We run spraying crews for farms whose fields are too wet, steep or small for a tractor. We need a four-rotor drone for spraying crops, which a crew can carry from field to field in a van.

1. It carries 25 L (25 kg) of liquid. Take-off mass with a full tank is at most 55 kg.
2. It hovers for 0.13 h with a full tank, on a 51.8 V battery, the voltage of our field chargers. A battery is changed by hand.
3. For gusts, its short peak lift is at least 1.5 times its loaded weight.
4. For transport it packs into 1,100 x 950 x 850 mm, done by one person without tools. Vibration must not undo whatever holds it ready for flight.
5. The filling opening is at least 150 mm clear and at most 850 mm above the ground.
6. It lands in stubble: 70 mm of ground clearance, and a level landing at twice its loaded weight without damage.
7. Droplet size and dose can be changed from the ground during flight. Each side's flow is measured, and the operator sees how much liquid is left.
8. The spray circuit withstands 2.5 bar. The pumps come off for rinsing without tools.
9. It follows a surveyed line, senses obstacles, shows the pilot the view ahead and can be seen at dusk.
10. It works in rain, dust and crop chemicals, and is hosed down daily.
11. We expect to buy 1,000 a year. This is a middle-priced working machine: purchase cost matters, and so does the price of a broken part.

# The design

**1. What the rotors must lift**

The limit of 55 kg leaves 30 kg for the aircraft. With 1.3 kg of remote control and survey receiver, the delivered set is budgeted at 31.3 kg. My parts come to an estimated 35.8 kg: battery 9.7, rotors 3.7, arms 10.0, and frame, tank, gear and nose 12.4. I therefore size everything for 60.8 kg, or 149 N a rotor in hover.

The structural case is a peak thrust of 270 N a rotor, which puts 270 N x 0.712 m = 192 N m on each fold. The landing case is 2 x 60.8 kg x 9.81 / 4 = 298 N a leg.

**2. Large, slow propellers**

Propellers of 1,060 mm need an ideal 1.24 kW each at 149 N. At 800 mm it would be 1.64 kW, a third more, and the battery would have almost no reserve left. At 1,300 mm the front and rear discs would pass 17 mm apart; now they have about 257 mm.

- **Torque.** Hover takes 6.6 N m at 2,700 rpm, against 7 N m continuous. Peak thrust takes 12 N m, against 16 N m. The continuous margin is thin.
- **Drive.** The outrunners turn the propellers directly, so there is no gearbox to seal.
- **Bearings.** One 6002 takes the thrust. With an equivalent load of about 270 N, (5,600/270)³ million turns is some 55,000 h at 2,700 rpm.
- **Energy.** Four shafts at 1.85 kW, at about 90% efficiency, draw 8.2 kW. Over 0.13 h that is 1.07 kWh of the battery's 1.55 kWh.

The blades are PA6-GF30 and swing on pivots, so they fold along the arms. At 3,650 rpm a blade pulls about 4.5 kN (0.12 kg x 0.256 m x 382² rad²/s²). A plate over the hub supports the upper end of each pivot bolt and carries half of that pull straight across to the opposite blade.

**3. Arms that pass one another**

Arms that fold downward would hit the ground: the motor is 712 mm from a front pin that stands only 547 mm high. They must fold alongside the body. The pins are 592 mm apart fore and aft, so each arm reaches past the other's pin, and arms at one height would collide. I slope the frame 12 degrees down to the rear and set the front pins 106 mm higher. The folded tubes then lie about 110 mm apart, face to face, in one double clip on each side.

**4. A fold locked by a collar**

The arm root swings on an 8 mm pin in two bronze bushes. If the pin alone took the 192 N m, each bush would carry 192 / 0.0493 = 3.9 kN and the pin 78 MPa in shear and about 450 MPa in bending (3.0 kN x 7.5 mm / 50 mm³), which its class 12.9 steel bears, as it yields at 1,100 MPa.

A collar with an M54 x 3 thread closes over the root and a tongue of the fork. It has 0.1 mm of play at about 70 mm from the pin, or 1 mm at the motor. Five and a half turns draw it back 16.5 mm, clear of the 15 mm overlap. A sprung catch drops into one of four notches in its rim, to keep vibration from turning it. A toggle clamp would be quicker, but its grip depends on adjustment.

The arm tubes are carbon fibre, 45 x 42 mm. Thrust puts 270 N x 608 mm / 2,158 mm³ = 76 MPa on them at the root. Aluminium of that size would carry it too, but would weigh about 0.17 kg more per arm.

**5. A frame round the tank**

Two side beams and two cross beams, in 6061 box section of 31.75 x 69.85 x 1.5 mm, meet in cast corners. The cross beam sees 192 N m, or 46 MPa across its end screw holes. A welded frame would need straightening and would lose strength at the welds. Here a damaged beam is unscrewed.

The tank sinks between the beams, which keeps the liquid low and near the middle of the rotors. Emptying it shifts only about 13 N between the front and rear pairs. It rests on four 20 kg load cells. Only the pumps' hoses and leads bypass them, so the cells read the remaining liquid.

**6. Droplets from discs**

A boom with nozzles would need its own fold, and its droplet size would follow pressure. I hang a spinning disc under each rear motor instead: its speed sets the droplets, its pump the dose. A rubber neck lets the stalk yield if it touches the ground.

Two pumps share a manifold under the tank, held by a hand nut. A wing nut joins each pump's hose to its check valve, and each lead ends in a sealed plug at its pump. Each impeller is moulded round its magnet, which turns inside a plastic can, so no shaft seal meets the chemicals. At 2.5 bar the manifold's 3 mm lid sees about 10 MPa. A two-channel meter measures each side.

**7. Current, leads and electronics**

The battery drops onto a blade socket rated at 250 A; loaded hover takes about 160 A. Peak lift takes about 400 A for seconds, which the socket has yet to prove. Two copper bars share this among the arms. Leads and hoses run inside beams and tubes and pass beside the fold pins. Loose turns inside each arm tube give the length that folding needs.

Each arm has its own finned controller, close to its motor. The nose holds the flight, positioning and radio modules behind filtered air inlets, with a camera below. The radar hangs from the front leg brace.

**8. Making 1,000 a year**

- **Die casting, A380:** corners, forks, motor mounts and controller housings. Most walls draft by 1 degree or more, and the seats of forks and mounts are machined afterwards. One fork, turned over, serves all four folds.
- **Forging, 6061:** arm roots, which take the whole arm load; sockets, threads and pin bores are machined.
- **Injection moulding:** blades, covers, most brackets and pump parts, with even walls and about 0.7 degrees of draft.
- **Rotational moulding, HDPE:** the tank, a closed shape with a 3 mm wall. Its neck and spout are separate threaded pieces, welded on.
- **Sawing, bending, turning and laser cutting:** beams, skids, shafts and plates.
- **Bought:** battery, stators, magnet rings, bearings, tubes, sensors, valves and fasteners.

**9. Assembly and service**

1. Join beams and corners; bolt on forks, clips, load cells, meter and battery holder.
2. Build the landing gear and screw it under the corners.
3. Build each arm complete on the bench, pin it to its fork and draw in the leads.
4. Fit the nose tray, electronics, shell and lid.
5. Lower the tank in; fit pumps and hoses, then cap and battery.

Battery and cap come off by hand. So do the pumps, once their two plugs, two wing nuts and the nut under the tank are undone. An arm comes off by its collar, one pin, its leads and, at the rear, its hose.

**10. Check against the brief**

1. Payload: the structure is sized for 25 kg; the tank's 25 L is to be tested. Take-off mass: **missed**, 60.8 kg against 55 kg. Weight must come out before release, or the limit must be renegotiated. The 5.8 kg has to be sought part by part in the arms, frame and gear, against the load cases above; a smaller battery can follow, as a lighter aircraft hovers on less.
2. Hover time: met by calculation, using 69% of the battery. Battery change by hand: met, as one pull knob frees it and its 9.7 kg lift out by the handle.
3. Peak lift: 1,080 N / 596 N = 1.8 times; to be tested, for the thrust and for the battery socket's heating at 400 A. Even 1.5 times takes about 290 A, above the rated 250 A, so its maker must confirm that load for seconds, or a larger socket must go in.
4. Packed size: met, 993 x 845 x 750 mm against 1,100 x 950 x 850 mm, by one person without tools, as an arm with its rotor averages 3.4 kg. The rear blades lie outside the clips and cost width. The catch's hold under vibration is to be tested.
5. Filling: met, 178.8 mm clear (at least 150) at 746 mm (at most 850).
6. Ground clearance: met against 70 mm, with 72 mm under the floodlights on the front legs and 80 mm under the pumps. Lamps 6 mm lower would leave only 66 mm, and nothing locates their clamps along the legs, so they must be set to a gauge. Landing: to be tested; the skid tube sees up to about 98 MPa at the rear brace bolt with four legs sharing (298 N x 113 mm / 345 mm³), but a 2 g landing on one leg could bend it.
7. Dose and droplets: adjustable and measured; accuracy to be tested. Liquid left: weighed by the load cells for the remote control's screen; the display is to be tested too.
8. 2.5 bar: to be tested, the welds and the hoses' wing nuts above all. The hoses from the check valves to the meter, and from there to the atomizers and their discs, have no clamps yet and need them, as the pump hoses have. Pump removal without tools: met. The strainer must drop 44 mm, and the 80 mm under the pumps leave 36 mm to spare. Hoses that were only crimped would have to be cut first, and leads without a plug at the pump would have to be undone inside the nose. The wing nuts and plugs add cost and places to leak.
9. Guidance, obstacle sensing, view and lamps: fitted; to be tested.
10. Rain, dust, chemicals and daily hosing: to be tested, above all on the open motors and the ASA and ABS covers, which solvents in a spray can crack.
11. Volume: the processes suit 1,000 a year. Price, of the aircraft and of its spare parts: not costed; both sums are due before release.

Two risks stay open. Hover torque is 94% of the motor's continuous rating, so hot days need attention: each winding has a thermistor, so that the aircraft lands before a motor overheats. If a hot-day test then falls short of 0.13 h, the motors need larger stators. With four rotors, losing one means losing the aircraft. The flight controller therefore holds it inside a surveyed boundary, and the crew must keep people farther outside than it can fall; that distance has to be worked out before release, and may leave field edges unsprayed.

The lighter parts that the take-off mass calls for are still to be worked out. The model that follows doesn't have them, and they hold up release.

design.py (build123d, millimetres) builds the pieces and their assembly, and ends with product, the parts list, where each made piece names the folder of its shop programs. Its other words: bodies: what moves as one, the first standing still; joins: how the copies of a body hold; joints: a tree, each at 0 in the pose drawn; stops: copies that meet at the end of a range; springs: their two ends; cables: drawn only; order: each copy with the way it comes from, and how far; show: about six seconds of the product at work; beside: lies by the product; bends: pressed aside as the other moves; carries: the load of its use; yearly: how many are made in a year; spec: the ratings, loads, sizes and flows of such a product; drives: what moves each axis; tools: tool points with their payload; balances: it walks, flies, swims or balances. Part 1 of 5:

FILE: design.py
"""Vector AGR a folding crop-spraying quadcopter with a 25 L tank. x is its left, y is aft, z is up."""
import functools
from math import atan2, cos, degrees, hypot, radians, sin, sqrt, tan

from build123d import *


ADD, CUT, COMMON = Mode.ADD, Mode.SUBTRACT, Mode.INTERSECT
X, Y, Z = Vector(1, 0, 0), Vector(0, 1, 0), Vector(0, 0, 1)
SIDES = (1, -1)  # left, right
ALONG_X, ALONG_Y, ALONG_Z = Plane.YZ, Plane((0, 0, 0), x_dir=Z, z_dir=Y), Plane.XY  # sketches in (y, z), (z, x) and (x, y)
FROM_FRONT = Plane.XZ  # sketches in (x, z), raised toward the nose
PITCH = {3: 0.5, 4: 0.7, 5: 0.8, 6: 1.0, 8: 1.25}
CLEAR = {3: 3.4, 4: 4.5, 5: 5.5, 6: 6.6, 8: 9.0}
PILOT = {2.9: 2.3, 3.5: 2.8, 4.2: 3.3}
DRAFT = 0.7  # of mouldings
LEAN = tan(radians(DRAFT))
CAST_DRAFT, FORGE_DRAFT = 1.5, 3
CAST_LEAN = tan(radians(CAST_DRAFT))

# Centre frame
HEIGHT = 750
FRAME_SLOPE = 12
FRAME = Location((0, -75, 497), (-FRAME_SLOPE, 0, 0))
BEAM_W, BEAM_H, BEAM_WALL = 31.75, 69.85, 1.5
BEAM_OUT, BEAM_END = 152, 200
BEAM_IN, BEAM_X = BEAM_OUT - BEAM_W, BEAM_OUT - BEAM_W / 2
CROSS_Y = 231
TONGUE_PLAY, TONGUE_LONG, LUG_LONG, CHANNEL_H = 0.15, 35, 19, 54.5
BEAM_SCREWS_Y, CROSS_SCREW_X, CROSS_SCREW_Y = (BEAM_END - 9, BEAM_END - 27), BEAM_IN - 12, 7
CROSS_PORT, RIVET_NUT_D, RIVET_NUT_HEAD = 36, 6, 7
CELL_Y, CELL_SCREW, CELL_H = (-135, 125), 21, 12
CELLS = [(s * BEAM_X, y) for s in SIDES for y in CELL_Y]
CELL_LEAD, CELL_SEAT, FOOT_R, FOOT_H = -11, 6, (7.6, 5.4), 12
CLIP_BOLT, CLIP_THICK, CLIP_SEAT, CLIP_BASE = 22, 22, 28, 3.5
STRAP_Y, HOSE_Y, HOSE_PORT = -116, -60, 22

# Folds; each list is front, rear
PIN_X, PIN_YZ, HINGE_TILT = 184, ((-381, 547), (211, 441)), 5
HEADING, FOLD, ROLL = (-20, 40), (106.5, 126.5), (-10, 0)
PIN_OFF, PIN_D, BUSH_D, BUSH_LONG, BUSH_FLANGE = 12, 8, 11, 6.5, 1.3
FORK_H, FORK_GAP, FORK_BACK, FORK_BASE, FORK_END, FORK_Y = 35, 29.3, -40, -34.2, 56, (-32.5, 18, 45)
FORK_BOLTS = [(y, z) for y in (-17, 10) for z in (-21.5, 21.5)]
FORK_PORT_Y, PORT_D, SLEEVE_D, LEG_PORT = -4, 21, 22, 14
FLAT_Y, KNUCKLE_H, KNUCKLE_R, KNUCKLE_END, KNUCKLE_GAP = -25, 27.9, 16, 28, 21.4
LOCK_D, LOCK_FROM, LOCK_TO, ROOT_SHOULDER = 64, 62, 78, 77.2
ROOT_THREAD, ROOT_PITCH, ROOT_END, SOCKET_FROM, ROOT_PIN_X = 54, 3, 104, 31, 48
COLLAR_D, COLLAR_FROM, COLLAR_TO, COLLAR_FLUTES, COLLAR_TURNS, COLLAR_OFF = 74, 63, 101, 16, 5.5, 9
CATCH_FLOOR, CATCH_WALL, CATCH_W, CATCH_TRAVEL, CATCH_SCREW_X = 25.5, 35, 14, 3, 52
SPRING_D, SPRING_WIRE, SPRING_FITTED, SPRING_FREE, SPRING_Y = 4, 0.45, 10, 13, 28.4

# Arms and drives; heights are over the tube's axis
TUBE_D, TUBE_BORE, ARM_LONG, TUBE_PAST = 45, 42, 712, 30
BAND_X, BAND_D, BAND_LONG, ROD_X = 290, 52, 36, 442
MOUNT_X, MOUNT_R, MOUNT_DECK, MOUNT_TOP, MOUNT_PLATE_D, LUG_W, LUG_Z, SLIT = (-62, 44), 25.5, 28.5, 33, 90, 13.5, -38, 3
MOTOR_FEET = [(x, y) for x in (-19, 19) for y in (-33, 33)]
CLAMP_X, CLAMP_Z, LOCATE_X = (-50, 33), -31.5, 22
SADDLE_SCREWS = [(-55, y) for y in (-13.5, 13.5)]
MOTOR_D, BELL_FROM, BELL_TOP, VENTS = 115, 43, 82, 12
VENT_Z, VENT_H, VENT_CUTTER, VENT_ROOT = BELL_TOP - 5.5, 2.5, 40, 52.5
STATOR_D, STATOR_Z, STATOR_H, SLOTS, POLES = 104, 48, 23, 36, 42
STATOR_TOP, BELL_UNDER = STATOR_Z + STATOR_H, BELL_TOP - 7
BEARING_Z = (33.2, STATOR_TOP - 8)
HUB_SCREWS = [(x, y) for x in (-11, 11) for y in (-11, 11)]
PIVOT_R, HUB_W, HUB_DECK, BLADE_EYE, THRUST_WASHER, PLATE_T = 42, 36, BELL_TOP + 13, 9.3, 0.5, 4.76
BLADE_PLAY, EYE_WEB, PROPELLER_TURN = 0.2, 4.6, (0, -2)
EYE_GROOVE, FRICTION_RING = (10.9, 15.2), (21, 3)
HUB_TOP, HUB_POST, PLATE_SCREW = HUB_DECK + BLADE_EYE + BLADE_PLAY + 2 * THRUST_WASHER, 22, 11
# Blade, from its pivot: station, leading edge, trailing edge, pitch angle, crown
BLADE = [(7, 15.5, -15.5, 0, 6.2), (21, 19, -19, 0, 6.2), (32, 20, -21, 3, 6.4), (55, 23, -28, 12, 8), (90, 30, -43, 16, 7.5), (135, 33, -53, 15, 6.5),
         (175, 31, -50, 13, 5.5), (240, 28, -43, 10, 4.4), (340, 23, -34, 7.5, 3.6), (440, 17, -26, 6, 2.8), (470, 12, -24, 6, 2.4), (488, 5, -22, 6, 2)]
BLADE_LAND, BLADE_SWING = 0.8, 94.5
BLADE_NECK, BLADE_WALL, BLADE_THINS = 5.8, 4.4, (55, 135)  # its thickness at the root and further out, and between which stations it thins
BLADE_CONE = 0.6  # relieves the neck of bending
ESC_X, ESC_W, ESC_Z, ESC_ROOF, ESC_FIN_ROOT, ESC_TOP = (-182, -68), 54, 31, 41, 44, 60
ESC_RIM, HUMP_X, HUMP_TOP = ESC_Z + 0.8, (-166, -130), 64  # the rim lies on a gasket of 1 mm
ESC_MID = sum(ESC_X) / 2
ESC_SCREWS = [(x, y) for x in (ESC_X[0] + 4, ESC_X[1] - 4) for y in (-14, 14)]
ESC_BOARD, ESC_POSTS = (96, 45), [(x, y) for x in (-44, 44) for y in (-18.5, 18.5)]
ESC_SUPPLY, ESC_PHASES, ESC_PLUG, ESC_LAMP = [(-36, y) for y in (-4.5, 4.5)], [(19, y) for y in (-13, 0, 13)], (-44, 6), (-44, -6)
ESC_PORT_X, ESC_PORT_D, ESC_PAD, ESC_RELIEF, PHASE_PITCH = -163, 26, (52, 44, 1), (9, 1.5), 4.6
ESC_SENSE, SENSE_LANE = (28, -18), 7.8  # the thermistor's lead, on the board and beside the phase leads
LAMP_SCREWS = [(y, -32) for y in (-8, 8)]

# Atomizers
STALK_X = -8
STALK_SCREWS = [(STALK_X + x, y) for x in (-27, 27) for y in (-8, 8)]
NECK_Z, HOUSING_Z, SPIN_MOTOR_Z, GUARD_Z, FEED_X = (-76, -122), -230, -250, -320, 48
STALK_LEAD = (19.8, 14)
HOUSING_R, HOUSING_WALL, HOUSING_SCREW_Z, VALVE_SEAT, VALVE_SCREWS = 31, 2.2, HOUSING_Z + 6, 36, [(y, -178) for y in (-13, 13)]
HOUSING_SCREWS = [X.rotate(Axis.Z, a) for a in (45, 135, 225, 315)]
SPIN_SCREWS = [(0, y) for y in (-14, 14)]

# Landing gear: corners of the skid's centre line as (y, z), front top to rear top
SKID_D, SKID_WALL, SKID_R, SKID_X, SKID_LEAN = 25.4, 1.2, 55, 200, 8
SKID = [(-388, 481), (-540, 140), (-540, 12.7), (-375, 12.7), (-213, 163), (34, 163), (190, 12.7), (390, 12.7), (209, 380)]
SKID_LEAD = 315  # the floodlight's lead leaves the leg
SOCKET_FLOOR, SOCKET_DEEP, SOCKET_W, SOCKET_SCREW, SOCKET_BOLT = 7, 30, 31, 21, 17
BRACE_D, BRACE_BOX, BRACE_WALL, BRACE_Z, BRACE_GAP = 22.225, (19.05, 38.1), 1.2, (378, 150), 18
CLAMP_SLEEVE, CLAMP_REACH, BRACE_BOLT, LEG_BOLT = ((34, 44), (30, 34)), (66, 50), (39, 30), 6  # front and rear: up and down the leg, and along the brace
CLAMP_LUGS = ([(-60, 27.5), (-60, -27.5), (-26, 27.5), (-19, -33)], [(-43, 18.5), (-43, -18.5)])
CLAMP_GAP, CLAMP_LUG, CLAMP_SEAT = 0.5, 5, 16.5
RADAR_Y, RADAR_Z, RADAR_D, RADAR_BOLT = -353, (165, 338), 96, 31
RADAR_SCREWS = [(x, RADAR_Y + y) for x in (-25, 25) for y in (-25, 25)]

# Nose. The dome's half sections, as (x, z) from the ridge down: ridge, its foot, shoulder, gutter at the lid's edge, rim, hem
NOSE = {-560: [(56, 581), (60, 579), (64, 577), (76, 569.5), (87, 567.5), (175, 556)],
        -510: [(55, 622), (59, 620), (67, 617), (97, 603), (110, 599.5), (175, 565)],
        -460: [(50, 646), (57, 643), (92, 636.5), (114, 627), (127, 623), (178, 575)],
        -410: [(44, 660), (53, 656), (102, 651), (121, 640), (134, 637), (180, 580)],
        -360: [(40, 667), (52, 660.5), (103, 657), (119, 646), (135, 644.5), (174, 580)],
        -310: [(38, 669), (52, 661), (100, 657.5), (113, 647), (132, 647.5), (158, 580)],
        -260: [(38, 668.5), (52, 660), (95, 655.5), (105, 645), (126, 647), (140, 580)]}
NOSE_WALL, NOSE_SEAM, NOSE_DRAFT, NOSE_FRONT, NOSE_ROUND = 2.4, 530, 7, -555, 50
NOSE_LEAN = tan(radians(NOSE_DRAFT))
NOSE_PLAN = [(134, NOSE_FRONT), (154, -506), (188, -466), (208, -421), (216, -361), (170, -308), (146, -240)]  # half the seam
NOSE_FACET, NOSE_BACK = ((-549, 578), (-519, 616)), ((-258, 574), (-280, 670))  # as (y, z)
BROW = [(155, -488, 589), (198, -348, 615), (200, -410, 590)]  # the bevel along each brow
NOSE_LEDGE, ARCH = 608, [(-444, 520), (-442, 570), (-432, 581), (-361, 587), (-313, 593), (-240, 575), (-240, 520)]
TRAY = {NOSE_SEAM: (0, 0), 512: (6, 0.05), 492: (30, 0.2), 472: (77, 0.44)}  # height: how far the front lies back, and by what share the sides lie in
TRAY_NOTCH, TRAY_RISE = [(111, -240), (111, -424), (150, -427), (230, -450)], ((-415, 472), (-325, 494))
LID_FOOT, LID_LIP, LID_MARGIN = 540, 636, 3
SCOOP, SCOOP_ROLL, SCOOP_W, SCOOP_FLARE, MOUTH_LEAN = (75, -403, 646), 8, 40, 20, 45
ANTENNA = (163, -411, 652)
LID_SCREWS_FRONT, SHELL_SCREWS = (51, 550), ((41, 538), (0.72, 549))  # (x, z); (angle round the corner, z) and (share of the brow's front, z)
LID_SCREWS_REAR = (75, 644)
TRAY_SCREWS = [(x, z) for x in (-50, 50) for z in (-24, 0)]
CARRIER_Y, CARRIER_Z, CARRIER_FOOT, CARRIER_FEET = -440, 556, 490, [(x, -452) for x in (-80, 80)]
CARRIER_BOARD, CARRIER_HOLES = (190, 70), [(x, y) for x in (-90, 0, 90) for y in (-30, 30)] + [(s * 36, 0) for s in SIDES]
MODULE_X, MODULE_EAR = (-68, 0, 68), 42
PLUGS = {"front controller": (81, 18), "rear controller": (81, 6), "front cell": (81, -6), "rear cell": (81, -18), "atomizer": (54, 22), "pump": (54, 6), "floodlight": (54, -9),
         "sensor": (54, -23), "inlet": (68, -19)}  # the left half of the carrier board
CAMERA_Y, CAMERA_Z, CAMERA_SCREW = -508, 479, 12

# Tank and pumps
TANK_PARTING = [(-320, 605), (-192, 578), (-163, 624), (240, 624)]
TANK_WALL, TANK_EDGE, DENT_RIM, TANK_TRIM, NECK_D, NECK_WELD, CAP_D, CAP_H = 3, 8, 6, 4.5, 190, 716, 224, 38
NECK_TOP, NECK_BORE, CAP_PITCH, CAP_THREAD, CAP_WALL = 745.5, 179, 4, (725, 741.5), 2.5
OUTLET_Y, SUMP_Z, OUTLET_Z, OUTLET_CAP_D, OUTLET_FLUTES = -62, 170, 148, 58, 12
OUTLET_D, OUTLET_PITCH, OUTLET_BORE, SUMP_HOLE, STRAINER_Z = 40, 3, 29, 34, 141
TAIL_D, TAIL_Z, VENT_R, VENT_D = 25, 124, 81, 6
PUMP_X, PUMP_Z, PUMP_FACE, PUMP_OUT_Y = 44, 110, -156, -148
PUMP_SCREWS = [(25 * cos(radians(a)), 25 * sin(radians(a))) for a in (45, 135, 225, 315)]
VALVE_Z, METER_Y, METER_Z = 200, -166, 330
HOSE_END = VALVE_Z - 20  # leaves the wing nut room to come off its thread

# Battery
BATTERY_W, BATTERY_Y, BATTERY_Z, BATTERY_HEAD = 256, (282, 388), (212, 557), 514
DECK_Z, HOOP_Z, HOLDER_FOOT, HOLDER_HALF, HOLDER_WALL, GUIDE_FOOT = 500, 470, 372, 101, 2.2, 396
TUB_FLOOR, TUB_WALL, TUB_DRAFT, TUB_SCREWS = ((158, 272), (277, 322)), 2, 2, [(s * 106, y) for s in SIDES for y in (180, 256)]
LATCH_X, LATCH_Y, LATCH_Z, LATCH_TRAVEL = -83, 245, 528, 8
SOCKET_SCREWS, LATCH_SCREWS = [(s * 50, 245) for s in SIDES], [(LATCH_X, LATCH_Y + s * 14) for s in SIDES]
HOLDER_SCREWS = [(x, z) for x in (-89, -73, 73, 89) for z in (-20, 20)]
POST_Y, POST_W, FUSE_H, POLE_X, POLE_T = 271.5, 8, 16, 16, 4
BAR_Z, BAR_T, BAR_SCREW, BAR_STUDS = (440, 396), 3.04, 57, (-44, -30, -16, 0, 16, 30, 44)
HANDLE_Y, HANDLE_SCREW = sum(BATTERY_Y) / 2 - 12, 108
REMOTE_TILT, REMOTE_GRIP = radians(14), 122
REMOTE = Location((-379, -917, 0), (0, 0, 24)) * Pos(0, 0, 9 + (REMOTE_GRIP - 9) * sin(REMOTE_TILT) - 9 * cos(REMOTE_TILT)) * Rot(degrees(REMOTE_TILT), 0, 0)
RECEIVER, RECEIVER_PLUG = Location((-872, -908, 0)), -60


# ---------------------------------------------------------------- features

def outline(points, r=0):
    """A closed outline; a point's third number, or r, rounds that corner."""
    with BuildSketch(mode=Mode.PRIVATE) as sketch:
        area = sum(a[0] * b[1] - a[1] * b[0] for a, b in zip(points, [*points[1:], points[0]]))
        Polygon(*[p[:2] for p in (points if area > 0 else points[::-1])], align=None)
        for p in points:
            if radius := (p[2] if len(p) > 2 else r):
                fillet(sketch.vertices().sort_by_distance((p[0], p[1], 0))[0], radius)
    return sketch.sketch


def prism(plane, points, start, end, mode=ADD, r=0):
    """Extrudes an outline (or a sketch) along the plane's normal."""
    section = outline(points, r) if isinstance(points, list) else points
    return extrude(plane.offset(start) * section, end - start, dir=plane.z_dir, mode=mode)


def tapered(plane, points, start, end, mode=ADD, r=0, draft=DRAFT):
    """The same with draft: the outline shrinks from start to end."""
    section = plane.offset(start) * (outline(points, r) if isinstance(points, list) else points)
    return extrude(section, abs(end - start), dir=plane.z_dir * (1 if end > start else -1), taper=draft, mode=mode)


def rect(u0, u1, v0, v1):
    return [(u0, v0), (u1, v0), (u1, v1), (u0, v1)]


def block(xs, ys, zs, mode=ADD, r=0, at=Location()):
    return prism(Plane(at), rect(*xs, *ys), min(zs), max(zs), mode, r)


def stadium(a, b, width):
    with BuildSketch(mode=Mode.PRIVATE) as sketch:
        with Locations(((a[0] + b[0]) / 2, (a[1] + b[1]) / 2)):
            SlotCenterToCenter(hypot(b[0] - a[0], b[1] - a[1]), width, rotation=degrees(atan2(b[1] - a[1], b[0] - a[0])))
    return sketch.sketch


def fluted(d, count, flute_r, deep):
    with BuildSketch(mode=Mode.PRIVATE) as sketch:
        Circle(d / 2)
        with PolarLocations(d / 2 + flute_r - deep, count, start_angle=180 / count):
            Circle(flute_r, mode=CUT)
    return sketch.sketch


def turned(points, mode=ADD, plane=Plane.XY):
    """Revolves a profile of (radius, height) about the plane's normal."""
    return revolve(Plane(plane.origin, x_dir=plane.x_dir, z_dir=-plane.y_dir) * outline(points), Axis(plane.origin, plane.z_dir), mode=mode)


def rod(at, way, d, long, mode=ADD):
    return turned(rect(0, d / 2, 0, long), mode, Plane(Vector(at), z_dir=way))


def cone(at, way, d, long, mode=ADD, lean=LEAN):
    return turned([(0, 0), (d / 2, 0), (d / 2 - lean * long, long), (0, long)], mode, Plane(Vector(at), z_dir=way))


def hollow(at, way, d, long):
    """A cored hole, whose mouth has that diameter."""
    return cone(at, way, d, long, CUT)


def bore(at, way, d, long):
    return rod(at, way, d, long, CUT)


def drill(holes):
    """Each hole is its place, way, diameter and depth."""
    for hole in holes:
        bore(*hole)


def tapped(at, way, d, deep):
    """A blind thread, drilled three pitches deeper."""
    core, end = round(d - PITCH[d], 1) / 2, deep + 3 * PITCH[d]
    turned([(0, 0), (d / 2, 0), (d / 2, deep), (core, deep), (core, end), (0, end + core * tan(radians(31)))], CUT, Plane(Vector(at), z_dir=way))


def stack(sections, mode=ADD):
    """A faceted loft through outlines on their planes."""
    return loft([plane * outline(points) for plane, points in sections], ruled=True, mode=mode)


def inset(points, by):
    """An anticlockwise outline with each side moved inward."""
    moved = []
    for a, p, b in zip([points[-1], *points[:-1]], points, [*points[1:], points[0]]):
        m, n = (Z.cross(Vector(*v) - Vector(*u)).normalized() for u, v in ((a, p), (p, b)))
        q = Vector(*p) + (m + n) * (by / (1 + m.dot(n)))
        moved.append((q.X, q.Y))
    return moved


def both(half):
    """Half an outline, and its image across the second axis."""
    return [*half, *[(-p[0], *p[1:]) for p in half[::-1]]]


def handed(part, side):
    return part if side > 0 else mirror(part, Plane.YZ, mode=Mode.PRIVATE)


def spot(frame, x, y, z):
    return (frame * Pos(x, y, z)).position


def way(frame, v):
    return spot(frame, *v) - frame.position


# ---------------------------------------------------------------- where the links lie

def hinge_frame(rear, side=1):
    return Location((side * PIN_X, *PIN_YZ[rear]), (HINGE_TILT, 0, 0))


def fold_side(rear, side):
    return -side if rear else side


def arm_frame(rear, side=1):
    """x along the tube from the pin, z along the pin."""
    return hinge_frame(rear, side) * Rot(0, 0, HEADING[rear] if side > 0 else 180 - HEADING[rear]) * Pos(0, -fold_side(rear, side) * PIN_OFF, 0)


def root_frame(rear, side=1):
    """The same, turned over so that the arm folds toward +y."""
    return arm_frame(rear, side) * Rot(0 if fold_side(rear, side) > 0 else 180, 0, 0)


def drive_frame(rear, side=1):
    return arm_frame(rear, side) * Pos(ARM_LONG, 0, 0) * Rot(side * ROLL[rear], 0, 0)


def clip_frame(side):
    seats = [spot(hinge_frame(r) * Rot(0, 0, HEADING[r] + fold_side(r, 1) * FOLD[r]), BAND_X, -fold_side(r, 1) * PIN_OFF, 0) for r in (0, 1)]
    middle = (seats[0] + seats[1]) / 2
    return Location((side * BEAM_OUT, middle.Y, middle.Z), (HINGE_TILT, 0, 0 if side > 0 else 180)), middle.X - BEAM_OUT, (seats[0] - seats[1]).length / 2


def skid_frame(side):
    return Location((side * SKID_X, 0, SKID_D / 2), (0, -side * SKID_LEAN, 0))


def skid_corners():
    return [Vector(0, y, (z - SKID_D / 2) / cos(radians(SKID_LEAN))) for y, z in SKID]


def leg(rear, side=1):
    """The top end of a leg, and the way down it."""
    top, low = (spot(skid_frame(side), *skid_corners()[i]) for i in ((-1, -2) if rear else (0, 1)))
    return top, (low - top).normalized()


def socket_frame(rear, side=1):
    """z down the leg from its end, x outboard."""
    top, down = leg(rear, side)
    return Plane(top, x_dir=X * side - down * down.dot(X * side), z_dir=down).location


def clamp_frame(rear, side=1):
    top, down = leg(rear, side)
    return socket_frame(rear, side) * Pos(0, 0, (BRACE_Z[rear] - top.Z) / down.Z)


# ---------------------------------------------------------------- centre frame

def side_beam_holes():
    holes = [((0, e * y, u * BEAM_H / 2), Z * -u, CLEAR[5], 4) for y in BEAM_SCREWS_Y for e in SIDES for u in SIDES]
    return holes + [((0, HOSE_Y, -BEAM_H / 2), Z, HOSE_PORT, 4), *(((0, y + CELL_LEAD, BEAM_H / 2), -Z, 5, 4) for y in CELL_Y),
                    *(((0, y, u * BEAM_H / 2), Z * -u, 9.5, 4) for y in CELL_Y for u in SIDES)]  # the last let the tank's screws in


def side_beam_nuts(sides=SIDES):
    """Place and way out of the rivet nuts for load cells, meter and clip. Both walls are drilled, so that a beam serves either side."""
    clip = FRAME.inverse() * clip_frame(1)[0]
    nuts = [((0, y + s * CELL_SCREW, BEAM_H / 2), Z) for y in CELL_Y for s in SIDES] + [((0, STRAP_Y, -BEAM_H / 2), -Z)]
    return nuts + [((s * BEAM_W / 2, *tuple(spot(clip, 0, y, 0))[1:]), X * s) for y in (-CLIP_BOLT, CLIP_BOLT) for s in sides]


def cross_beam_holes():
    """The beam lies along y, and its face away from the tank is +x."""
    return [((s * CROSS_SCREW_Y, e * CROSS_SCREW_X, u * BEAM_H / 2), Z * -u, CLEAR[5], 4) for s in SIDES for e in SIDES for u in SIDES] + [((BEAM_W / 2, 0, 0), -X, CROSS_PORT, 4)]


def cross_beam_nuts(rear):
    return [((BEAM_W / 2, y, z), X) for y, z in (HOLDER_SCREWS if rear else TRAY_SCREWS)]


def rivet_holes(nuts):
    for at, out in nuts:
        turned([(0, 0), (RIVET_NUT_HEAD / 2, 0), (RIVET_NUT_D / 2, -0.5), (RIVET_NUT_D / 2, -4), (0, -4)], CUT, Plane(Vector(at), z_dir=out))


def box_beam(half, holes, nuts):
    with BuildPart() as beam:
        prism(ALONG_Y, rect(-BEAM_H / 2, BEAM_H / 2, -BEAM_W / 2, BEAM_W / 2), -half, half, r=BEAM_WALL + 0.2)
        prism(ALONG_Y, inset(rect(-BEAM_H / 2, BEAM_H / 2, -BEAM_W / 2, BEAM_W / 2), BEAM_WALL), -half, half, CUT, r=0.2)
        drill(holes)
        rivet_holes(nuts)
    return beam.part


def make_side_beam():
    return box_beam(BEAM_END, side_beam_holes(), side_beam_nuts())


def make_cross_beam(rear):
    return box_beam(BEAM_IN, cross_beam_holes(), cross_beam_nuts(rear))


CORNER_WALL, CORNER_BOLTED, CORNER_PAD, CORNER_DRAFT = 3, 9, 7, 1  # the walls outboard, behind the fork's bolts and over the leg
CORNER_FIT, CORNER_LEDGE, CORNER_RIM = BEAM_WALL + TONGUE_PLAY, -FORK_H - 0.5, BEAM_OUT + 9.5
PLATE_SHEET, CORNER_SCREWS = 1.9, [(BEAM_X, y) for y in BEAM_SCREWS_Y] + [(CROSS_SCREW_X, CROSS_Y + s * CROSS_SCREW_Y) for s in SIDES]


def corner_frames(rear):
    """Hinge, fork and leg socket of a left corner, in the centre frame."""
    return [FRAME.inverse() * frame(rear) for frame in (hinge_frame, root_frame, socket_frame)]


def corner_holes(rear):
    """Threads of a left corner block: place, way, size, depth, and whether it runs through."""
    (_, root, socket), e, top = corner_frames(rear), 1 if rear else -1, BEAM_H / 2 - CORNER_FIT
    holes = [(Vector(x, e * y, u * top), Z * -u, 5, 7, True) for x, y in CORNER_SCREWS for u in SIDES]
    holes += [(spot(root, FORK_BACK, y, z), way(root, -X), 6, CORNER_BOLTED + 2.5, False) for y, z in FORK_BOLTS]
    return holes + [(spot(socket, 0, y, -SOCKET_FLOOR), way(socket, -Z), 5, 10 if rear else CORNER_PAD + 0.2, not rear) for y in (-SOCKET_SCREW, SOCKET_SCREW)]


def corner_ports(rear):
    """The cables' ways into the fork and down the leg: place, way, diameter and depth."""
    _, root, socket = corner_frames(rear)
    return [(spot(root, FORK_BACK, FORK_PORT_Y, 0), way(root, -X), PORT_D, 12), (spot(socket, 0, 0, -SOCKET_FLOOR), way(socket, -Z), LEG_PORT, CORNER_PAD + 1)][:2 - rear]


def fork_room(rear, behind=0.0, under=0.0):
    """What lies before the fork's seat and over the ledge below it."""
    hinge, root, _ = corner_frames(rear)
    ledge = CORNER_LEDGE - under
    with BuildPart(mode=Mode.PRIVATE) as room:
        block((FORK_BACK - behind, 90), (-90, 110), (-90, 90), at=root)
        prism(Plane(hinge * ALONG_Y.location), [(ledge, -70), (ledge - 140 * CAST_LEAN, 70), (95, 70), (95, -70)], -140, 140, COMMON)
    return room.part


def corner_sides(rear):
    """Side views of a corner: its outside, its room, and the panels between the ribs of its outer face."""
    (hinge, _, socket), e, top, way_h = corner_frames(rear), 1 if rear else -1, BEAM_H / 2, CHANNEL_H / 2
    at_pin = lambda y, z: tuple(spot(hinge, 0, y, z))[1:]
    at_leg = lambda y, z: tuple(spot(socket, 0, y * (1 if way(socket, Y).Y * e > 0 else -1), z - SOCKET_FLOOR))[1:]
    if rear:
        outside = [(BEAM_END, top), (292.5, top), at_pin(10, -34), at_pin(21, -34), at_leg(29, 4), at_leg(-30, 4), (248, -top, 5), (BEAM_END, -top)]
        room = [(150, way_h), (248, way_h), (254, top - 5), (290, top - 5, 2), at_pin(7, -39), at_pin(14, -42), at_leg(24, 4), at_leg(-25, 4), (248, -way_h, 6), (150, -way_h)]
        panels = [[(203.5, 28.5), (220.5, 28.5), (203.5, -16)], [(224.5, 28.5), at_pin(-37.3, 35), at_pin(-37.3, -39), (258, -42), (249.5, -30.5), (203.5, -30.5), (203.5, -26)]]
    else:
        outside = [(-BEAM_END, top), (-267, top, 20), (*at_pin(-36, FORK_H), 4), at_pin(-36, -35), at_leg(29, 4), at_leg(-30, 4), (-262, -top, 5), (-BEAM_END, -top)]
        room = [(-150, way_h), (-248, way_h), (-266, top - 5), (*at_pin(-33, FORK_H - 5), 2), at_pin(-33, -34), at_leg(25, 4), at_leg(-25, 4), (-263, 5 - top, 6), (-248, -way_h), (-150, -way_h)]
        panels = [[(-203.5, 30), (-221, 30), (-203.5, -16)], [(-225, 30), (-262, 30), (-203.5, -26)], [(-267, 29.5), at_pin(15, 30), at_pin(15, -30), (-262, -30), (-207, -30)]]
    return outside, room, panels


def tongue_end(rear):
    """What lies beyond the tongue's end, which leans."""
    e, end = 1 if rear else -1, BEAM_END - TONGUE_LONG
    return [(90, e * (end - 2)), (160, e * (end + 2.5)), (160, e * 120), (90, e * 120)]


def corner_room(rear):
    """The hollow in which the cables run; it is open toward the tank."""
    (hinge, root, socket), start = corner_frames(rear), BEAM_IN - LUG_LONG
    with BuildPart() as bolted:
        add(fork_room(rear, CORNER_BOLTED, CORNER_WALL))
        prism(Plane(root * ALONG_Y.location), both([(15.5, FORK_BACK - CORNER_BOLTED), (13.5, FORK_BACK - 4)]), -120, 120, CUT)
    with BuildPart() as room:
        tapered(ALONG_X, corner_sides(rear)[1], start, BEAM_OUT - CORNER_WALL - 0.4, draft=CORNER_DRAFT)
        if rear:
            tapered(ALONG_X, [tuple(spot(hinge, 0, y, z))[1:] for y, z in ((-40, -37), (6, -37), (-28, -63))], BEAM_OUT - 5, CORNER_RIM - CORNER_WALL, draft=3)
        add(bolted.part, mode=CUT)
        block((-60, 60), (-60, 60), (-SOCKET_FLOOR - CORNER_PAD, 30), CUT, at=socket)
        prism(ALONG_Z, tongue_end(rear), -50, 50, CUT)
    return room.part


def make_corner(rear, side, drilled=True):
    """Joins a side beam, a cross beam, a leg and a hinge fork."""
    (hinge, _, socket), e, (outside, _, panels) = corner_frames(rear), 1 if rear else -1, corner_sides(rear)
    high, flare = BEAM_H / 2 - CORNER_FIT, (172, 234) if rear else (158, 275)
    with BuildPart() as spigots:
        block((BEAM_IN + CORNER_FIT, BEAM_OUT - CORNER_FIT), sorted((e * 150, e * (BEAM_END + 2))), (-high, high))
        prism(ALONG_Z, tongue_end(rear), -50, 50, CUT)
        tapered(ALONG_X, rect(e * CROSS_Y - BEAM_W / 2 + CORNER_FIT, e * CROSS_Y + BEAM_W / 2 - CORNER_FIT, -40, 40), BEAM_IN, BEAM_IN - LUG_LONG, draft=CORNER_DRAFT)
        block((0, 200), (-300, 300), (-high, high), COMMON)
    with BuildPart() as corner:
        tapered(ALONG_X, outside, BEAM_IN, flare[0], draft=CORNER_DRAFT)
        prism(ALONG_Z, [(BEAM_OUT + 2.5, e * (BEAM_END - 1)), (flare[0] + 0.5, e * flare[1]), (180, e * flare[1]), (180, e * (BEAM_END - 1))], -90, 90, CUT)
        if rear:  # only the top flange flares so far
            tapered(ALONG_X, rect(190, 340, -90, BEAM_H / 2 - 5), flare[0] + 1, CORNER_RIM, CUT, draft=5)
        else:
            tapered(ALONG_X, [(-250, -BEAM_H / 2 + 0.3), (-267, -BEAM_H / 2 + 0.3), tuple(spot(hinge, 0, -40, -32))[1:], (-350, -110), (-250, -110)], flare[0] + 1, BEAM_OUT, CUT, draft=5)
        for points in panels:
            tapered(ALONG_X, points, flare[0] + 0.2 if not rear else CORNER_RIM + 0.2, BEAM_OUT, CUT, 2, 4)
        add(fork_room(rear), mode=CUT)
        block((-60, 60), (-60, 60), (-SOCKET_FLOOR, 30), CUT, at=socket)
        add(spigots.part)
        add(corner_room(rear), mode=CUT)
        drill(corner_ports(rear) * drilled)
        for at, along, d, deep, through in corner_holes(rear) * drilled:
            (bore if through else tapped)(at, along, d, deep)
    return handed(corner.part, side)


def make_corner_plate():
    """Ties a side beam to a cross beam, over the corner block."""
    inner, outer, near, far = BEAM_IN + 1, BEAM_OUT - 1, CROSS_Y - BEAM_W / 2 + 0.5, CROSS_Y + BEAM_W / 2 - 1
    with BuildPart() as plate:
        prism(ALONG_Z, [(inner, 164), (outer, 164), (outer, far - 14), (outer - 14, far), (CROSS_SCREW_X - 9, far), (CROSS_SCREW_X - 9, near), (inner, near)], 0, PLATE_SHEET, r=4)
        for x, y in CORNER_SCREWS:
            bore((x, y, 0), Z, CLEAR[5], PLATE_SHEET)
    return plate.part


FORK_WEB, FORK_TONGUE, FORK_CUTTER, FORK_MILLED = 2.6, 18, 19.05, -18
FORK_PLAN = [(FORK_BACK, FLAT_Y), (FORK_END, FLAT_Y), (FORK_END - 1, 2, 10), (24, 34, 12), (FORK_BACK, FORK_Y[2])]
# The recesses between the cheeks' ribs, which run out from the pin's boss
FORK_RECESSES = [[(-33, -24), (-7, 4), (-10, 12), (-7, 19), (-33, 37)], [(-29, -25.5), (48, -25.5), (8, 3), (0, 1), (-4, 1.5)], [(52, -24), (51.5, 0.5), (22, 30.5), (-30, 39.5), (-4, 22), (6, 21), (11, 12), (10, 6)]]


def fork_recesses(u, mode=CUT):
    for points in FORK_RECESSES:
        tapered(ALONG_Z, points, u * FORK_H, u * (FORK_H - FORK_WEB), mode, 1.5, 10)


def fork_holes(mode=CUT):
    cone((FORK_BACK, FORK_PORT_Y, 0), X, SLEEVE_D + 0.2, 8, mode, CAST_LEAN)
    for y, z in FORK_BOLTS:
        cone((FORK_BACK, y, z), X, CLEAR[6] + 0.2, 8, mode, CAST_LEAN)


def fork_casting():
    """A box that is open toward the fold, with stock on the tongue and between the cheeks."""
    def gap(base):
        outs = ((y, (y - FLAT_Y) * tan(radians(1.2))) for y in (FLAT_Y, FORK_Y[2]))
        stack([(ALONG_Y.offset(y), [(*p, 1.5) for p in rect(1.8 - FORK_GAP - out, FORK_GAP - 1.8 + out, base - out, 100)]) for y, out in outs])

    with BuildPart() as room:
        gap(FORK_BACK - 10)
        block((-60, 110), (FLAT_Y, FORK_Y[1]), (-40, 40), CUT)
        gap(FORK_BASE + 1.3)
    with BuildPart() as tongue:
        turned(rect(0, LOCK_D / 2 + 0.5, FORK_END - 4, LOCK_TO + 1), plane=ALONG_X)
        tapered(ALONG_Y, both([(FORK_TONGUE + 4, FORK_END - 4), (FORK_TONGUE, LOCK_FROM), (FORK_TONGUE, LOCK_TO)]), FLAT_Y, -34, COMMON, draft=CAST_DRAFT)
    with BuildPart() as fork:
        prism(ALONG_Z, [(FORK_BACK, FORK_Y[0]), (FORK_END - 0.3, FORK_Y[0]), *FORK_PLAN[1:]], -FORK_H, FORK_H)
        add(tongue.part)
        add(room.part, mode=CUT)
        for u in SIDES:
            fork_recesses(u)
        for points in ([(-28, -33), (28, -33), (28, 8), (-28, 8)], [(-28, 11.5), (28, 11.5), (28, 51), (21, 51), (14, 36), (-14, 36), (-21, 51), (-28, 51)]):
            tapered(ALONG_Y, points, FORK_Y[0], FLAT_Y - 3, CUT, 2, 10)
        fork_holes()
    return fork.part


def make_fork():
    """The fixed half of a fold: two cheeks for the pin, and a tongue on whose end the collar tightens."""
    with BuildPart() as fork:
        add(fork_casting())
        prism(ALONG_Y, rect(-FORK_GAP, FORK_GAP, FORK_MILLED, 100), FLAT_Y, 60, CUT, FORK_CUTTER / 2 + 0.5)
        turned(rect(LOCK_D / 2, 45, LOCK_FROM, 90), CUT, ALONG_X)
        bore((0, PIN_OFF, -FORK_H), Z, PIN_D, 2 * FORK_H)
        for y, z in FORK_BOLTS:
            bore((FORK_BASE, y, z), X, 11.5, 3)
    return fork.part


CLIP_HOLES = [((CLIP_BASE, s * CLIP_BOLT, 0), -X, CLEAR[4], CLIP_BASE) for s in SIDES]


def make_arm_clip(drilled=True):
    """Two ribbed jaws on a strut, which hold the folded arms."""
    _, reach, up = clip_frame(1)
    across, seat_x, half = Plane((0, 0, 0), x_dir=X, z_dir=-Y), reach + 1.4, CLIP_THICK / 2

    def jaw(inner, outer, long):
        with BuildSketch(mode=Mode.PRIVATE) as shape:
            with Locations((seat_x, up)):
                Circle(outer)
                Rectangle(long, 2 * outer, align=(Align.MIN, Align.CENTER))
            add(outline(rect(seat_x + long, seat_x + 60, up - 60, up + 60)), mode=CUT)
            add(stadium((seat_x, up), (seat_x + 80, up), 2 * inner), mode=CUT)
        return shape.sketch

    with BuildSketch() as profile:
        add(outline([(1, 0), (22, 0), (30, 28), (seat_x - 4, up - 28), (seat_x - 28, up + 16), (14, 52), (1, 30)]))
        add(stadium((seat_x, up), (seat_x + 80, up), 2 * CLIP_SEAT), mode=CUT)
        add(jaw(CLIP_SEAT, CLIP_SEAT + 7.5, 22))
        for v in SIDES:
            add(outline([(seat_x + x, up + v * z) for x, z in ((22, CLIP_SEAT), (33, 31.5), (32, 35), (22, 32.3))]))
        mirror(about=Plane.XZ)
    with BuildSketch() as pockets:
        add(outline([(3.7, 1.2), (19.5, 1.2), (28, 29.5), (seat_x - 12, up - 33), (seat_x - 30, up + 6), (16.3, 51), (3.7, 29.5)]))
        with Locations((seat_x, up)):
            Circle(CLIP_SEAT + 5, mode=CUT)
        add(jaw(CLIP_SEAT + 2.5, CLIP_SEAT + 5.1, 19.8))
        mirror(about=Plane.XZ)
    with BuildPart() as clip:
        for s in SIDES:
            tapered(across, profile.sketch, 0, s * half)
            tapered(across, rect(0, CLIP_BASE, -19, 19), 0, s * 32)
            tapered(across, pockets.sketch, s * half, s * 1.5, CUT)
        drill(CLIP_HOLES * drilled)
    return clip.part


HOLDER_FACE, HOLDER_BACK, HOOP_HALF, HOOP_REAR = CROSS_Y + BEAM_W / 2, BATTERY_Y[0] - 1, BATTERY_W / 2 + 13, BATTERY_Y[1] + 13
GUSSET = [(HOLDER_BACK + 4, HOLDER_FOOT), (HOLDER_BACK + 50, HOOP_Z - 3)]


def on_frame(y, z):
    return tuple(spot(FRAME, 0, y, z))[1:]


def holder_plan(z, by=0.0, back=None):
    """The box at a height, or what lies inside it: its front leans with the frame."""
    y, level = on_frame(HOLDER_FACE + by + (3 - HOLDER_WALL) * bool(by), 0)
    x, r = HOLDER_HALF - by + LEAN * (DECK_Z - z), max(1.5, 5 - by)
    return both([(x, y + (z - level) * tan(radians(FRAME_SLOPE)), r), (x, back or HOLDER_BACK - 2.8 - by + LEAN * (DECK_Z - z), r)])


def holder_wings(wall=0.0, mode=ADD):
    """The back wall runs out into two gussets under the hoop. With a wall, this is the room between them."""
    stack([(ALONG_Z.offset(z), both([(HOOP_HALF - wall + LEAN * (HOOP_Z - z), HOLDER_BACK - 3 * (not wall) - LEAN * (HOOP_Z - z), 3.5 - wall), (HOOP_HALF - wall + LEAN * (HOOP_Z - z), y)]))
           for y, z in ([(y + 20, z) for y, z in GUSSET] if wall else GUSSET)], mode)


def holder_outside():
    with BuildPart() as body:
        stack([(ALONG_Z.offset(z), holder_plan(z, back=HOLDER_BACK - LEAN * abs(z - HOOP_Z))) for z in (HOLDER_FOOT, HOOP_Z, DECK_Z)])
        holder_wings()
    return body.part


def bar_frame(z):
    """A busbar's seat on two posts inside the holder's back wall."""
    return Plane((0, POST_Y - POST_W / 2, z), x_dir=X, z_dir=-Y).location


def holder_holes():
    return [(spot(FRAME, x, HOLDER_FACE, z), way(FRAME, Y), d, 3.2) for x, z, d in (*((x, z, 4.6) for x, z in HOLDER_SCREWS), (0, 0, CROSS_PORT + 4))]


def tub_pilots(mode=CUT):
    for x, y in TUB_SCREWS:
        cone((x, y, HOLDER_FOOT), Z, PILOT[3.5] + 0.15, 12, mode)


def make_battery_holder(drilled=True):
    """A box round the busbars, with a deck for the socket, and a hoop on two gussets on which the battery rests."""
    back, rear, half, under = HOLDER_BACK, BATTERY_Y[1] + 1, BATTERY_W / 2 + 1, HOOP_Z - 3
    with BuildPart() as room:
        stack([(ALONG_Z.offset(z), holder_plan(z, HOLDER_WALL)) for z in (HOLDER_FOOT, DECK_Z - 3)])
        fillet(room.edges().group_by(Axis.Z)[-1], 0.6)
    with BuildPart() as hoop:
        tapered(ALONG_Z, both([(HOOP_HALF + 3 * LEAN, back - 3 - 3 * LEAN, 3.5), (HOOP_HALF + 3 * LEAN, HOOP_REAR, 14)]), under, HOOP_Z + 6)
        tapered(ALONG_Z, both([(HOOP_HALF - 2.3, back - 9), (HOOP_HALF - 2.3, HOOP_REAR - 2.3, 11.7)]), HOOP_Z + 6, HOOP_Z, CUT)
        tapered(ALONG_Z, both([(half, back - 0.1, 4), (half, rear, 4)]), under, HOOP_Z, CUT, draft=1)
    with BuildPart() as holder:
        add(holder_outside())
        holder_wings(HOLDER_WALL + 0.2, CUT)
        add(hoop.part)
        for s in SIDES:  # guides
            tapered(ALONG_Z, rect(s * half, s * (HOOP_HALF - 1), back + 9, back + 12.4), under, GUIDE_FOOT, draft=0.55)
            tapered(ALONG_Z, rect(s * (half - 14), s * (half + 4), rear + 0.2, rear + 3.4), under, HOOP_Z - 50)
        for x, y in TUB_SCREWS:
            tapered(ALONG_Z, stadium((x, y), (x * 0.96, y), 7), HOLDER_FOOT, HOLDER_FOOT + 14)
        tub_pilots()
        add(room.part, mode=CUT)
        for x, y in SOCKET_SCREWS + LATCH_SCREWS:
            cone((x, y, DECK_Z - 2), -Z, 8, 10)
            hollow((x, y, DECK_Z), -Z, PILOT[4.2] + 0.15, 12)
        for s in SIDES:
            bore((s * BAR_SCREW, POST_Y, DECK_Z), -Z, 3.9, 3)
        block((-30, 30), (232, 258), (DECK_Z - 3, DECK_Z), CUT, r=3)
        drill(holder_holes() * drilled)
    return holder.part


TUB_FLANGE, TUB_RIBS = HOLDER_FOOT - 2.5, [(164, 361), (212, 361), (266, 350)]


def tub_body(wall=0.0):
    """Its floor falls to a drain at the front."""
    plan = [p[:2] for p in holder_plan(HOLDER_FOOT, HOLDER_WALL + 1.6)]
    with BuildPart(mode=Mode.PRIVATE) as body:
        stack([(ALONG_Z.offset(z), [(*p, 6 - wall) for p in inset(plan, wall + (HOLDER_FOOT - z) * tan(radians(TUB_DRAFT)))]) for z in (260, HOLDER_FOOT)])
        prism(ALONG_X, [*((y, z + 1.08 * wall) for y, z in (on_line(TUB_FLOOR, 255), on_line(TUB_FLOOR, 340))), (340, 250)], -120, 120, CUT)
    return body.part


def make_holder_tub():
    """Shuts the holder from below. A lip stands inside the holder's walls."""
    with BuildPart() as tub:
        add(tub_body())
        prism(ALONG_Z, holder_plan(HOLDER_FOOT), TUB_FLANGE, HOLDER_FOOT)
        for x, y in TUB_SCREWS:
            prism(ALONG_Z, stadium((x, y), (x * 0.95, y), 9), TUB_FLANGE, HOLDER_FOOT)
            bore((x, y, TUB_FLANGE), Z, 3.9, 3)
        for s in SIDES:
            for tip in TUB_RIBS:
                stack([(ALONG_X.offset(s * x), [(y + u * w, z) for (y, z), u in (((168 + (tip[0] - 164) / 9, 285), -1), ((168 + (tip[0] - 164) / 9, 285), 1), (tip, 1), (tip, -1))])
                       for x, w in ((94, 1.15 + (tip[0] - 164) / 150), (102, 0.95 + (tip[0] - 164) / 150))])
        add(tub_body(TUB_WALL), mode=CUT)
        plan = [p[:2] for p in holder_plan(HOLDER_FOOT, HOLDER_WALL + 1.3)]
        tapered(ALONG_Z, plan, HOLDER_FOOT, HOLDER_FOOT + 4, r=6.3)
        tapered(ALONG_Z, inset(plan, 1.9), HOLDER_FOOT + 4, HOLDER_FOOT, CUT, 4.4, 3)
        bore((0, TUB_FLOOR[0][0] + 8, 265), Z, 3, 20)
    return tub.part


POST_TOP = DECK_Z - 3


def make_busbar_post():
    """A channel, with a bridge at each screw."""
    face, half = POST_Y - POST_W / 2, POST_W / 2
    with BuildPart() as post:
        tapered(ALONG_Y, rect(BAR_Z[1] - 9, POST_TOP + 1, -half, half), face, face + POST_W)
        block((-9, 9), (face, face + POST_W), (POST_TOP, POST_TOP + 2), CUT)
        for low, high in ((BAR_Z[1] - 7, BAR_Z[1] - 3), (BAR_Z[1] + 3, BAR_Z[0] - 3), (BAR_Z[0] + 3, POST_TOP - 15)):
            tapered(ALONG_Y, rect(low, high, 2 - half, half - 2), face + POST_W, face + 2, CUT, r=0.8)
        hollow((0, POST_Y, POST_TOP), -Z, PILOT[3.5] + 0.1, 13)
        for z in BAR_Z:
            bore(bar_frame(z).position, Y, PILOT[2.9], POST_W)
    return post.part


def make_busbar():
    with BuildPart() as bar:
        block((-BAR_SCREW - 8, BAR_SCREW + 8), (-9, 9), (0, BAR_T), r=3)
        for x, d in [(x, 5) for x in BAR_STUDS] + [(s * BAR_SCREW, 3.2) for s in SIDES]:
            bore((x, 0, 0), Z, d, BAR_T)
    return bar.part


# ---------------------------------------------------------------- landing gear

def skid_holes():
    return [p + (q - p).normalized() * SOCKET_BOLT for p, q in (skid_corners()[:2], skid_corners()[:-3:-1])]


def skid_port():
    top, knee = skid_corners()[:2]
    down = (knee - top).normalized()
    return top + down * SKID_LEAD - X.cross(down) * (SKID_D / 2), X.cross(down)


def clamp_holes():
    """Place and way of the bolts through the legs, on the skid."""
    corners, found = skid_corners(), []
    for rear, (top, knee) in enumerate((corners[:2], corners[:-3:-1])):
        down = (knee - top).normalized()
        found.append((spot(skid_frame(1).inverse() * clamp_frame(rear), 0, 0, LEG_BOLT), X.cross(down)))
    return found

def make_skid():
    corners = skid_corners()
    with BuildPart() as skid:
        with BuildLine() as path:
            FilletPolyline(*corners, radius=SKID_R)
        with BuildSketch(Plane(corners[0], x_dir=X, z_dir=corners[1] - corners[0])):
            Circle(SKID_D / 2)
            Circle(SKID_D / 2 - SKID_WALL, mode=CUT)
        sweep(path=path.line)
        for at, along in [*((at, X) for at in skid_holes()), *clamp_holes()]:
            bore(at - along * SKID_D, along, CLEAR[6], 2 * SKID_D)
        bore(*skid_port(), 8, 6)
    return skid.part


def make_leg_socket():
    with BuildPart() as socket:
        block((-SOCKET_W / 2, SOCKET_W / 2), (-27.5, 27.5), (-SOCKET_FLOOR, 0), r=9)
        block((-SOCKET_W / 2, SOCKET_W / 2), (-SOCKET_W / 2, SOCKET_W / 2), (0, SOCKET_DEEP), r=10)
        bore((0, 0, 0), Z, SKID_D + 0.2, SOCKET_DEEP)
        bore((-SOCKET_W / 2, 0, SOCKET_BOLT), X, CLEAR[5], SOCKET_W)
        bore((0, 0, 0), -Z, 19, SOCKET_FLOOR)
        for s in SIDES:
            bore((0, s * SOCKET_SCREW, 0), -Z, CLEAR[5], SOCKET_FLOOR)
    return socket.part


def clamp_leg(rear):
    """The way down the left leg, in its brace's frame."""
    return way(brace_frame(rear).inverse(), leg(rear)[1])


def clamp_bolts(rear):
    """Through the leg and through the brace, as (x, z)."""
    at = clamp_leg(rear) * LEG_BOLT
    return [(at.X, at.Z), (-BRACE_BOLT[rear], 0)]


def clamp_seats(rear, mode=CUT):
    """The hollows in which leg and brace lie."""
    rod(clamp_leg(rear) * -90, clamp_leg(rear), SKID_D, 180, mode)
    if rear:
        rod((0, 0, 0), -X, BRACE_D, 110, mode)
    else:
        tapered(FROM_FRONT, rect(-110, 0, -BRACE_BOX[1] / 2 - 0.6, BRACE_BOX[1] / 2 + 0.6), 0, BRACE_BOX[0] / 2, mode, draft=3)


def make_brace_clamp(rear, side):
    """One of two shells that are bolted round leg and brace; the front ones have gussets and ribs."""
    (top, low), end, web = CLAMP_SLEEVE[rear], -CLAMP_REACH[rear], CLAMP_GAP + 3
    r, high, face = SKID_D / 2 + 3, BRACE_BOX[1] / 2 + 3.2, BRACE_BOX[0] / 2 + 3
    with BuildPart() as shell:
        turned([(0, -top), (r + 1, 1 - top), (r + 1, 12 - top), (r, 13 - top), (r, low - 13), (r + 1, low - 12), (r + 1, low - 1), (0, low)], plane=Plane((0, 0, 0), z_dir=clamp_leg(rear)))
        if rear:
            turned([(0, 0), (BRACE_D / 2 + 3, 0), (BRACE_D / 2 + 3, -end - 0.4), (0, -end)], plane=Plane((0, 0, 0), z_dir=-X))
            prism(FROM_FRONT, [(-5, 26), (-17, 26), (-30, 16), (-45, 16), (-45, -16), (-30, -16), (-12, -30), (0, -30)], CLAMP_GAP, web)
        else:
            tapered(FROM_FRONT, rect(end, 0, -high, high), 0, face)
            prism(FROM_FRONT, [(-5, 32), (-27, 32, 3), (-46, 24), (-62, 24), (-62, -24), (-44, -24), (-23, -41, 3), (0, -41)], CLAMP_GAP, web)
            tapered(FROM_FRONT, stadium((-42, -22.5), (-24, -37.5), 2.6), web, 8)
            edge, outer, inner = high - 1.6, -21, -52
            ribs = [((x, -edge), (x, edge)) for x in (-60, inner, outer)] + [((inner, v * edge), (x, w * edge)) for v in SIDES for x, w in ((-9, v), (outer, -v))]
            for a, b in ribs:
                prism(FROM_FRONT, stadium(a, b, 2.2), face - 0.5, face + 2.8)
        for (x, z), d, seat in [*((p, 9.5, CLAMP_SEAT) for p in clamp_bolts(rear)), *((p, 9.5, CLAMP_LUG) for p in CLAMP_LUGS[rear])]:
            cone((x, 0, z), -Y, d, seat)
            cone((x, -seat, z), Y, (CLEAR[4] if seat > CLAMP_LUG else CLEAR[3]) + 0.2, seat, CUT)
        block((-120, 40), (-CLAMP_GAP, 40), (-80, 80), CUT)
        clamp_seats(rear)
    return handed(shell.part, side)


def brace_half(rear):
    return round(clamp_frame(rear).position.X - BRACE_GAP - 0.5, 1)


def brace_holes(rear):
    return [s * (clamp_frame(rear).position.X - BRACE_BOLT[rear]) for s in SIDES]


BRACE_NUTS = [((s * RADAR_BOLT, -BRACE_BOX[0] / 2, 0), -Y) for s in SIDES]


def brace_frame(rear):
    """x along the brace, y along its bolts."""
    at, across = clamp_frame(rear).position, way(clamp_frame(rear), Y)
    return Plane((0, at.Y, at.Z), x_dir=X, z_dir=X.cross(across * (1 if across.Y > 0 else -1))).location


def make_brace(rear):
    half, section = brace_half(rear), rect(-BRACE_BOX[0] / 2, BRACE_BOX[0] / 2, -BRACE_BOX[1] / 2, BRACE_BOX[1] / 2)
    with BuildPart() as brace:
        if rear:
            turned(rect(BRACE_D / 2 - BRACE_WALL, BRACE_D / 2, -half, half), plane=ALONG_X)
        else:
            prism(ALONG_X, section, -half, half, r=BRACE_WALL + 0.2)
            prism(ALONG_X, inset(section, BRACE_WALL), -half, half, CUT, r=0.2)
            rivet_holes(BRACE_NUTS)
        for x in brace_holes(rear):
            bore((x, -BRACE_D, 0), Y, CLEAR[4], 2 * BRACE_D)
    return brace.part


RADAR_DRAFT, RADAR_RIM, RADAR_ROOF, RADAR_WALL, RADAR_SHELF = 3, -34, 23, 3, 4
RADAR_BOX = brace_frame(0) * Pos(0, -BRACE_BOX[0] / 2, 0) * Rot(RADAR_DRAFT, 0, 0)  # the inside of the front wall lies on the brace
SHELF = RADAR_BOX.inverse() * Pos(0, 0, RADAR_Z[1])
RADAR_HOLES = [(spot(SHELF, x, y, RADAR_SHELF), way(SHELF, -Z), d, RADAR_SHELF) for x, y, d in [(0, RADAR_Y, 16), *((*p, CLEAR[4]) for p in RADAR_SCREWS)]]
RADAR_HOLES += [(spot(RADAR_BOX.inverse() * brace_frame(0), x, y - RADAR_WALL, z), Y.rotate(Axis.X, -RADAR_DRAFT), 4.6, RADAR_WALL) for (x, y, z), _ in BRACE_NUTS]


def radar_box(wall=0, mode=ADD):
    front = RADAR_RIM * tan(radians(RADAR_DRAFT)) - RADAR_WALL
    tapered(ALONG_Z, rect(wall - 63, 63 - wall, front + wall, 56 - wall), RADAR_RIM, RADAR_ROOF - wall, mode, 7 - wall, RADAR_DRAFT)


def make_radar_bracket(drilled=True):
    """A box that straddles the front brace, with a shelf from which the radar hangs."""
    def seen(y, z):
        return tuple(spot(SHELF, 0, y, z))[1:]

    with BuildPart() as shelf:
        tapered(ALONG_Z, both([(61, 40), (54, seen(RADAR_Y, 0)[0], 20), (38, seen(RADAR_Y + 38, 0)[0], 6)]), RADAR_RIM, 30, draft=1)
        block((-70, 70), (-480, -280), (0, RADAR_SHELF), COMMON, at=SHELF)
    with BuildPart() as gussets:
        for s in SIDES:
            tapered(ALONG_Z, rect(s * 35, s * 39, 45, seen(RADAR_Y + 30, 0)[0]), RADAR_RIM, 30)
        prism(ALONG_X, [seen(RADAR_Y + 26, 2), (46, RADAR_ROOF - 4), (46, RADAR_RIM)], -60, 60, COMMON)
    with BuildPart() as bracket:
        radar_box()
        add([shelf.part, gussets.part])
        radar_box(RADAR_WALL, CUT)
        block((-70, 70), (-480, -280), (-60, 0), CUT, at=SHELF)
        prism(ALONG_X, [(RADAR_RIM * tan(radians(RADAR_DRAFT)), RADAR_RIM), (24, RADAR_RIM), (20.6, 18.5), (18.5 * tan(radians(RADAR_DRAFT)), 19.6)], -70, 70, CUT)
        drill(RADAR_HOLES * drilled)
    return bracket.part


FLOOD = Location((0, -25, 24), (-12, 0, 0))  # the floodlight's back, from the middle of its clamp
FLOOD_Z = 92  # that middle, up the leg


FLOOD_CLAMP, FLOOD_SCREW_X, FLOOD_SEAT = rect(-22, 22, -23, 23), 18, 4
FLOOD_HOLES = [(spot(FLOOD, 0, 0, -22 + s * 12), way(FLOOD, Y), CLEAR[4], FLOOD_SEAT) for s in SIDES]


def floodlight_box(plan=FLOOD_CLAMP, floor=0):
    with BuildPart(mode=Mode.PRIVATE) as box:
        tapered(ALONG_Y, plan, -0.5, -40, r=3)
        split(bisect_by=Plane(FLOOD * ALONG_Y.offset(floor).location))
    return box.part


def make_floodlight_bracket(drilled=True):
    """An open box, whose notched walls sit on the leg."""
    with BuildSketch() as room:
        add(outline(inset(FLOOD_CLAMP, 2.6), 1.5))
        with Locations(*((0, s * FLOOD_SCREW_X) for s in SIDES)):
            Circle(3.6, mode=CUT)
    with BuildPart() as bracket:
        add(floodlight_box())
        add(floodlight_box(room.sketch, FLOOD_SEAT), mode=CUT)
        bore((0, 0, -30), Z, SKID_D, 60)
        for s in SIDES:
            hollow((s * FLOOD_SCREW_X, 0, 0), -Y, PILOT[3.5] + 0.15, 13)
            hollow((s * FLOOD_SCREW_X, -34, 0), Y, 4.6, 19)
        drill(FLOOD_HOLES * drilled)
    return bracket.part


def make_floodlight_strap():
    with BuildPart() as strap:
        rod((0, 0, -30), Z, SKID_D + 6, 60)
        block((-30, 30), (0.5, 4.5), (-30, 30))
        tapered(ALONG_Y, FLOOD_CLAMP, 0.5, 20, COMMON, r=3)
        bore((0, 0, -30), Z, SKID_D, 60)
        for s in SIDES:
            bore((s * FLOOD_SCREW_X, 0, 0), Y, 3.9, 4.5)
            hollow((s * FLOOD_SCREW_X, 16.5, 0), -Y, 7.5, 12)
    return strap.part


# ---------------------------------------------------------------- arms

ROOT_OUTSIDE = [(LOCK_D / 2, LOCK_FROM - 3), (LOCK_D / 2, ROOT_SHOULDER - 0.8), (LOCK_D / 2 - 0.8, ROOT_SHOULDER), (25, ROOT_SHOULDER), (25, LOCK_TO + 5), (ROOT_THREAD / 2, LOCK_TO + 5),
                (ROOT_THREAD / 2, ROOT_END - 2), (ROOT_THREAD / 2 - 2, ROOT_END)]
ROOT_INSIDE = [(0, SOCKET_FROM), (TUBE_D / 2 + 0.08, SOCKET_FROM), (TUBE_D / 2 + 0.08, ROOT_END - 0.6), (TUBE_D / 2 + 0.68, ROOT_END)]
ROOT_PORT_Y, ROOT_SIDE, ROOT_STOCK, ROOT_GUIDE = -7, 28.6, 0.8, 4.5
ROOT_PLAN = [(LOCK_FROM, FLAT_Y - 2.4), (LOCK_FROM, ROOT_SIDE), (-KNUCKLE_R - 0.6, ROOT_SIDE, KNUCKLE_R), (-KNUCKLE_R - 0.6, 4, KNUCKLE_R), (20, FLAT_Y - 2.4, 10)]
